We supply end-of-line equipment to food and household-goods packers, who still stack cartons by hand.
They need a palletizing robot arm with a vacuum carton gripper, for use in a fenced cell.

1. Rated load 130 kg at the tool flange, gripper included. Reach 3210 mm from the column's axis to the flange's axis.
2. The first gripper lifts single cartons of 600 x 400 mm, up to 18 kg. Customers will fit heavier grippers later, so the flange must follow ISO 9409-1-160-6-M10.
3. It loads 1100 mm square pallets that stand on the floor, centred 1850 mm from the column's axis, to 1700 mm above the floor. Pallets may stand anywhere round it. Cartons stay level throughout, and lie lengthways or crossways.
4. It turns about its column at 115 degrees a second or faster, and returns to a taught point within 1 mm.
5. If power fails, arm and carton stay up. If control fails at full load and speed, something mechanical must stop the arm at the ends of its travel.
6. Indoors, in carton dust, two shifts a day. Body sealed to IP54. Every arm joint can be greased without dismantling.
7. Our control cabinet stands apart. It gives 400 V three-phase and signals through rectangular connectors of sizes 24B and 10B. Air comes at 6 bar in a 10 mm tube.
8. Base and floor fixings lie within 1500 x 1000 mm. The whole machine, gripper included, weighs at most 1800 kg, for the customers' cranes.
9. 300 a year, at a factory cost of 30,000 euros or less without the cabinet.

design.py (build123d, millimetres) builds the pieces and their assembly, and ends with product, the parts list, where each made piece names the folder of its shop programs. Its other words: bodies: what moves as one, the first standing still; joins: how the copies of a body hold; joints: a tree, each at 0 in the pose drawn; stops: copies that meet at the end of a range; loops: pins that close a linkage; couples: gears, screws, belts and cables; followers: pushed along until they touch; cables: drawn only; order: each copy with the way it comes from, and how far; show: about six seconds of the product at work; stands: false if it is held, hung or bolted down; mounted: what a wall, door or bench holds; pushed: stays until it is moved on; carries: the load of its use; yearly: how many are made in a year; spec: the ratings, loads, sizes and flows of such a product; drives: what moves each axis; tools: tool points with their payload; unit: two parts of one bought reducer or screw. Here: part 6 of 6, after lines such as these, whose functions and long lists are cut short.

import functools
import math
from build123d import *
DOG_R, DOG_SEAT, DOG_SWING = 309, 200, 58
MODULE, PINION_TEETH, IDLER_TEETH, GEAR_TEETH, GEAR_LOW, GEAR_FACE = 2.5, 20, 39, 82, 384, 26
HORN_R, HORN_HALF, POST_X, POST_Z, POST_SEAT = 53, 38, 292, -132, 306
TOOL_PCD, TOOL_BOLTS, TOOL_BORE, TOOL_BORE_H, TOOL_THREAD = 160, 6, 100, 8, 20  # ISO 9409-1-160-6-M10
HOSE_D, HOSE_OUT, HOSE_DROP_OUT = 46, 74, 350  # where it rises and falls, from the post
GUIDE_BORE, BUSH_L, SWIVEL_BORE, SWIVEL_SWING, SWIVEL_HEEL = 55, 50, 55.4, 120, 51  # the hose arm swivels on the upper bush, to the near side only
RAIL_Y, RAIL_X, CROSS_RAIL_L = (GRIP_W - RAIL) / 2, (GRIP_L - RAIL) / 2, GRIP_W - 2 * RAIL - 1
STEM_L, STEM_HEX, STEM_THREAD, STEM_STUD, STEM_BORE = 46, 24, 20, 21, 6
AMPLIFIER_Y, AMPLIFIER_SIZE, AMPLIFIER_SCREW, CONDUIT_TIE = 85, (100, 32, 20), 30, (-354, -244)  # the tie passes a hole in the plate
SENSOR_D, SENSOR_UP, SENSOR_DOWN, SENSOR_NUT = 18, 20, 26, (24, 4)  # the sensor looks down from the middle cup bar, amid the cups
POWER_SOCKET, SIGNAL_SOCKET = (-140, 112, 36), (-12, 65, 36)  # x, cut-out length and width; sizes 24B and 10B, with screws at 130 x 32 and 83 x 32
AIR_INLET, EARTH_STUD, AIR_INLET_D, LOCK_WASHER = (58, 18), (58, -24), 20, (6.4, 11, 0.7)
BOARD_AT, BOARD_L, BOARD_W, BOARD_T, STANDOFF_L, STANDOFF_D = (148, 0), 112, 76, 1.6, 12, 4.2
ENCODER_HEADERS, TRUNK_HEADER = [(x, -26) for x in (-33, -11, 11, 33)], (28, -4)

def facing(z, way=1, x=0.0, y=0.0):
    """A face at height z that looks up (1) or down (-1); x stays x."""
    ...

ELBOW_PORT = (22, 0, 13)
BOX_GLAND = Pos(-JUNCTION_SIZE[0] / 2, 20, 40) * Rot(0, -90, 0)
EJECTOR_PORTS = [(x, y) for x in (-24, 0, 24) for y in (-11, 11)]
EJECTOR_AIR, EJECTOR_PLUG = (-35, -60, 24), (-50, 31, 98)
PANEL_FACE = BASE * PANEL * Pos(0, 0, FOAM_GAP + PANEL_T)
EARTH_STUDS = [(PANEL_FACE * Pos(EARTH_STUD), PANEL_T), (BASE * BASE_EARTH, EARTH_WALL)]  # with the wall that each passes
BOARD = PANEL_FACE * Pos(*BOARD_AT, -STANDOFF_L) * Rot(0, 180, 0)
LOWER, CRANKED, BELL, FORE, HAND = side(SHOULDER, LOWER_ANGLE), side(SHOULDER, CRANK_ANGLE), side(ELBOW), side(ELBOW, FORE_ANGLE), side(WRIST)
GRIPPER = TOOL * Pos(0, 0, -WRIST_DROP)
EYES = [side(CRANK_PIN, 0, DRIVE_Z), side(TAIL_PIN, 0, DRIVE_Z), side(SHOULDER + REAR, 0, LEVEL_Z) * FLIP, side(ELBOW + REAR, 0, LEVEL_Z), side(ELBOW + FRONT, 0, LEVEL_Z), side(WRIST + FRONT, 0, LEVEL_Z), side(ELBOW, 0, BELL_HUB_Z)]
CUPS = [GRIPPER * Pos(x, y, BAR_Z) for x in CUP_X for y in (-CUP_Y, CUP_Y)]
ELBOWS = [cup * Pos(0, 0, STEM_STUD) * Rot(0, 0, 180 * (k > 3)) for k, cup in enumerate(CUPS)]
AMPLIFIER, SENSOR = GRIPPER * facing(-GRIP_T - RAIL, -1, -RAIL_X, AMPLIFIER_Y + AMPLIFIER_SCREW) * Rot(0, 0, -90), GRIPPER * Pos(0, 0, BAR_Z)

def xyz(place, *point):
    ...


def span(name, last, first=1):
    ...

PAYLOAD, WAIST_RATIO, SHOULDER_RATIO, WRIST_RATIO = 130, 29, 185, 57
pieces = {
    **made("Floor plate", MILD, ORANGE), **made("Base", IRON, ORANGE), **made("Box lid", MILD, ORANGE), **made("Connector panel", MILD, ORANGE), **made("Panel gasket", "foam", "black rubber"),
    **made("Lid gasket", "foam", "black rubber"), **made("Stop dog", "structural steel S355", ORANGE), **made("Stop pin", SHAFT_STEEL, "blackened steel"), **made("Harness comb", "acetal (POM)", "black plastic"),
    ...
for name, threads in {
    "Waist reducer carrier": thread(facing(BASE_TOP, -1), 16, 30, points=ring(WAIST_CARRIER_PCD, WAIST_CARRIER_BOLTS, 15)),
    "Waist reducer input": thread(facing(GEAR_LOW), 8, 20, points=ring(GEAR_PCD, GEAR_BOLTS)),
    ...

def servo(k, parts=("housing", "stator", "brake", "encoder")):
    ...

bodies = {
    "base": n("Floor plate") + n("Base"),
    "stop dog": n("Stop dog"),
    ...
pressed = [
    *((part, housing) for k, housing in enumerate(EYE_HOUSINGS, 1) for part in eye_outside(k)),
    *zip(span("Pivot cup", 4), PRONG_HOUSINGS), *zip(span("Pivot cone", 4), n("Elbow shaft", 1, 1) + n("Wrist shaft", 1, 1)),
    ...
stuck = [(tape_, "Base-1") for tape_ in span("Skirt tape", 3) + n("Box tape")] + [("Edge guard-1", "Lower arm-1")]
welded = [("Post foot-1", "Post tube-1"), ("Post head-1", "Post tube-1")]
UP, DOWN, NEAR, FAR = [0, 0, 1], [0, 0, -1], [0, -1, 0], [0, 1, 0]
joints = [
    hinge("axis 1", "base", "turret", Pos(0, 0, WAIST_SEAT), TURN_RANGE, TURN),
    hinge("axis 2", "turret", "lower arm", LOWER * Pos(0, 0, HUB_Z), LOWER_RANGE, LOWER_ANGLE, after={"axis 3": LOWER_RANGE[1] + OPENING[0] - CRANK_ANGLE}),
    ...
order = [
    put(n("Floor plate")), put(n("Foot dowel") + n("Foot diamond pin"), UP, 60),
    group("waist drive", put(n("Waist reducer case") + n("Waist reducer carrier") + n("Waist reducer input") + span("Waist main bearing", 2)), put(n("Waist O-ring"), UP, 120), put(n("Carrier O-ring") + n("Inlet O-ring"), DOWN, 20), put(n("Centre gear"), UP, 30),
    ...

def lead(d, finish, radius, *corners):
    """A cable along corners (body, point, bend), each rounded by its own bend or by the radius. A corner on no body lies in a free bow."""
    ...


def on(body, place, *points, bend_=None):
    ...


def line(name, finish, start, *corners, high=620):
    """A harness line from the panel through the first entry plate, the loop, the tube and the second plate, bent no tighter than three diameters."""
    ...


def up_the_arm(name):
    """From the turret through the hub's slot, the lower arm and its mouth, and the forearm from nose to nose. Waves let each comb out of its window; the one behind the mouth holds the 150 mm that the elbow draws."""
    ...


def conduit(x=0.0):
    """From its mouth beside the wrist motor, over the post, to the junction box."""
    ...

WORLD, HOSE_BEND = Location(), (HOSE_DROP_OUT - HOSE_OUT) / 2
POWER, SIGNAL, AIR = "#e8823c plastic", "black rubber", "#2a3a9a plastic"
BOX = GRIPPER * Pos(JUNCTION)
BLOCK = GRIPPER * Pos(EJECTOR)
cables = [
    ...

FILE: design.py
    line("gripper", SIGNAL, PANEL_FACE * facing(-22, -1, SIGNAL_SOCKET[0] - 12), *up_the_arm("gripper"), *on("wrist", HAND, (180, 65, -60), (210, 50, -290), (330, 110, -290)),
         *on("wrist", HAND, (450, 145, POST_Z), (600, 90, POST_Z), bend_=150), *on("wrist", HAND, (700, 100, POST_Z), (680, 180, POST_Z))),
    line("air", AIR, PANEL_FACE * facing(-26, -1, *AIR_INLET), *up_the_arm("air"), *on("wrist", HAND, (176, 28, -62), (232, 10, -140)),
         *on("wrist", HAND, (450, 20, -144), (570, -95, -144), (722, -25, -144), (680, 180, -144), bend_=110)),
    # Axis 4 has the bare flange's range. With this gripper its tool limits in the controller are -90 and 135 degrees, which the conduit follows with its arm ahead or on the near side.
    lead(HOSE_D, "black rubber", HOSE_BEND, *conduit(), *on("flange", BOX * BOX_GLAND, (0, 0, 6))),
    lead(10, "white plastic", 36, *on("flange", BOX, (90, 20, 30), (390, 20, 30)), *on("flange", BLOCK, (-114, -30, 100), (-114, -135, 40), (EJECTOR_AIR[0], -140, EJECTOR_AIR[2]), (EJECTOR_AIR[0], EJECTOR_AIR[1] + 14, EJECTOR_AIR[2]))),
    lead(6, SIGNAL, 30, *on("flange", BOX, (90, 48, 30), (300, 48, 30)), *on("flange", BLOCK, (EJECTOR_PLUG[0], 190, EJECTOR_PLUG[2]), EJECTOR_PLUG)),
    lead(5, SIGNAL, 22, *on("flange", BOX, (90, -8, 30), (135, -8, 30)), *on("flange", GRIPPER, (-140, 40, 30), (-175, -70, 30), (-300, -70, 30), (-300, -70, -60)), *on("flange", AMPLIFIER, (-185, 0, 10), (-AMPLIFIER_SCREW - AMPLIFIER_SIZE[0] / 2, 0, 10))),
    lead(4, SIGNAL, 16, *on("flange", SENSOR, (0, 0, SENSOR_UP)), *on("flange", GRIPPER, (0, 0, -16), (-110, 55, -16), (-290, 55, -16), (-320, 55, -60), (AMPLIFIER_SIZE[1] / 2 - RAIL_X, 55, -60))),
    # A tie holds the conduit to the rail.
    lead(3, "white plastic", 10, *on("flange", GRIPPER * Pos(CONDUIT_TIE), (0, 0, -20), (0, 0, 6)), *on("flange", GRIPPER * Pos(CONDUIT_TIE), (0, -100, 0), (0, -100, -56), bend_=24), *on("flange", GRIPPER * Pos(CONDUIT_TIE), (0, 0, -56), (0, 0, -24))),
    *(lead(6, AIR, 21, *on("flange", elbow, (ELBOW_PORT[0] - 10, 0, ELBOW_PORT[2]), (ELBOW_PORT[0] + 48, 0, ELBOW_PORT[2])), *on("flange", BLOCK, (-80, y * (1 + 0.5 * (k < 2)) + 16 * (k > 3), -26 - 6 * (k // 2 == 1)), (x, y, -27), (x, y, 12)))
      for k, (elbow, (x, y)) in enumerate(zip(ELBOWS, EJECTOR_PORTS[::-1][1::-1] + EJECTOR_PORTS[2:4] + EJECTOR_PORTS[:2]))),
    lead(7, "grey plastic", 26, *on("base", PANEL_FACE, (SIGNAL_SOCKET[0] + 14, 6, -22), (SIGNAL_SOCKET[0] + 14, 6, -75)), *on("base", BOARD, (*TRUNK_HEADER, 63), (*TRUNK_HEADER, BOARD_T + 8))),
    lead(5, "#7bb026 plastic", 20, *on("base", PANEL_FACE, (POWER_SOCKET[0] + 48, -10, -22), (POWER_SOCKET[0] + 48, -24, -55), (*EARTH_STUD, -55), (*EARTH_STUD, -20))),
    lead(5, "#7bb026 plastic", 20, *on("base", PANEL_FACE * Pos(EARTH_STUD), (0, -4, -14), (0, -30, -70)), *on("base", EARTH_STUDS[1][0], (0, 0, -90), (0, 0, -20))),
]

product = {
    "name": "Four-axis palletizing robot, 130 kg",
    "yearly": 300,
    "pieces": pieces,
    "bodies": bodies,
    "joins": [*([a, b, "press"] for a, b in pressed), *([a, b, "weld"] for a, b in welded), *([a, b, "glue"] for a, b in stuck)],
    "joints": joints,
    "stops": [{"joint": "stop dog", "at": at, "between": ["Stop dog-1", pin]} for at, pin in zip((0, -2 * DOG_SWING), span("Dog buffer", 2))]
             + [{"joint": "hose arm", "at": at, "between": ["Hose arm-1", "Guide spacer-2"]} for at in (0, -SWIVEL_SWING)],
    "followers": [{"joint": "stop dog", "between": ["Stop dog-1", "Stop peg-1"], "pushed": True}],
    "loops": [{"between": pair, "at": xyz(EYES[k], 0, 0, 0), "axis": NEAR} for k, pair in ((1, ["drive link", "forearm"]), (3, ["levelling link", "bell crank"]), (5, ["rod", "wrist"]))],
    "couples": [
        {"follows": "centre gear", "drive": "axis 1", "ratio": -WAIST_RATIO, "between": ["Waist reducer input-1", "Waist reducer carrier-1"], "unit": True},
        {"follows": "idler", "drive": "centre gear", "ratio": -GEAR_TEETH / IDLER_TEETH, "between": ["Idler-1", "Centre gear-1"]},
        {"follows": "motor 1", "drive": "idler", "ratio": -IDLER_TEETH / PINION_TEETH, "between": ["Pinion-1", "Idler-1"]},
        {"follows": "motor 2", "drive": "axis 2", "ratio": SHOULDER_RATIO, "between": ["Shoulder reducer input-1", "Shoulder reducer carrier-1"], "unit": True},
        {"follows": "motor 3", "drive": "axis 3", "ratio": -SHOULDER_RATIO, "between": ["Shoulder reducer input-2", "Shoulder reducer carrier-2"], "unit": True},
        {"follows": "motor 4", "drive": "axis 4", "ratio": WRIST_RATIO, "between": ["Wrist reducer input-1", "Wrist reducer carrier-1"], "unit": True},
    ],
    # Each torque is the lesser of the reducer's and of the motor's times the ratio, less a fifth in the gearing. Above the motor's rated speed it is there only for the seconds of a move.
    "drives": [{"joint": f"axis {k}", "by": servo(k, ["stator", "rotor"]), "rated": rated, "peak": peak, "speed": speed, "brake": True}
               for k, (rated, peak, speed) in enumerate(((4400, 11000, 130), (7000, 17500, 110), (7000, 17500, 110), (640, 1900, 400)), 1)],
    # The payload is the flange's, gripper included. This gripper's six cups hold 1140 N: at a safety factor of 2 its tool data limit an 18 kg carton to 10.9 m/s2 sideways.
    "tools": [{"on": "Tool flange-1", "at": xyz(GRIPPER, 0, 0, 0), "payload_kg": PAYLOAD}],
    "carries": [{"on": ["Tool flange-1"], "newtons": round(9.81 * PAYLOAD)}],
    "cables": cables,
    "order": order,
    "show": [{"move": {"axis 2": -10, "axis 3": -8}, "seconds": 0.8}, {"move": {"axis 2": 12, "axis 3": 28}, "seconds": 1.0}, {"move": {"axis 1": -185, "axis 4": -72, "hose arm": -70}, "seconds": 1.8},
             {"move": {"axis 2": -40, "axis 3": 2}, "seconds": 1.0}, {"move": {"axis 2": 0, "axis 3": 24}, "seconds": 0.9}, {"move": {"axis 1": 0, "axis 3": 0, "axis 4": 0, "hose arm": 0}, "seconds": 1.8}],
    "stands": False,
    "mounted": ["Floor plate-1"],
    "spec": {"grams": 1390000, "volts": 400, "ip": 54, "mates": [["Tool flange-1", f"PCD {TOOL_PCD}"]],
             # The 0.8 bar lies below the atmosphere: it is the cups' vacuum
             "flows": [{"of": "air", "bar": 0.8, "in": xyz(CUPS[0], 0, 0, -STEM_L - 24), "out": xyz(ELBOWS[0], ELBOW_PORT[0] - 4, 0, ELBOW_PORT[2]), "bore": 4}]},
}
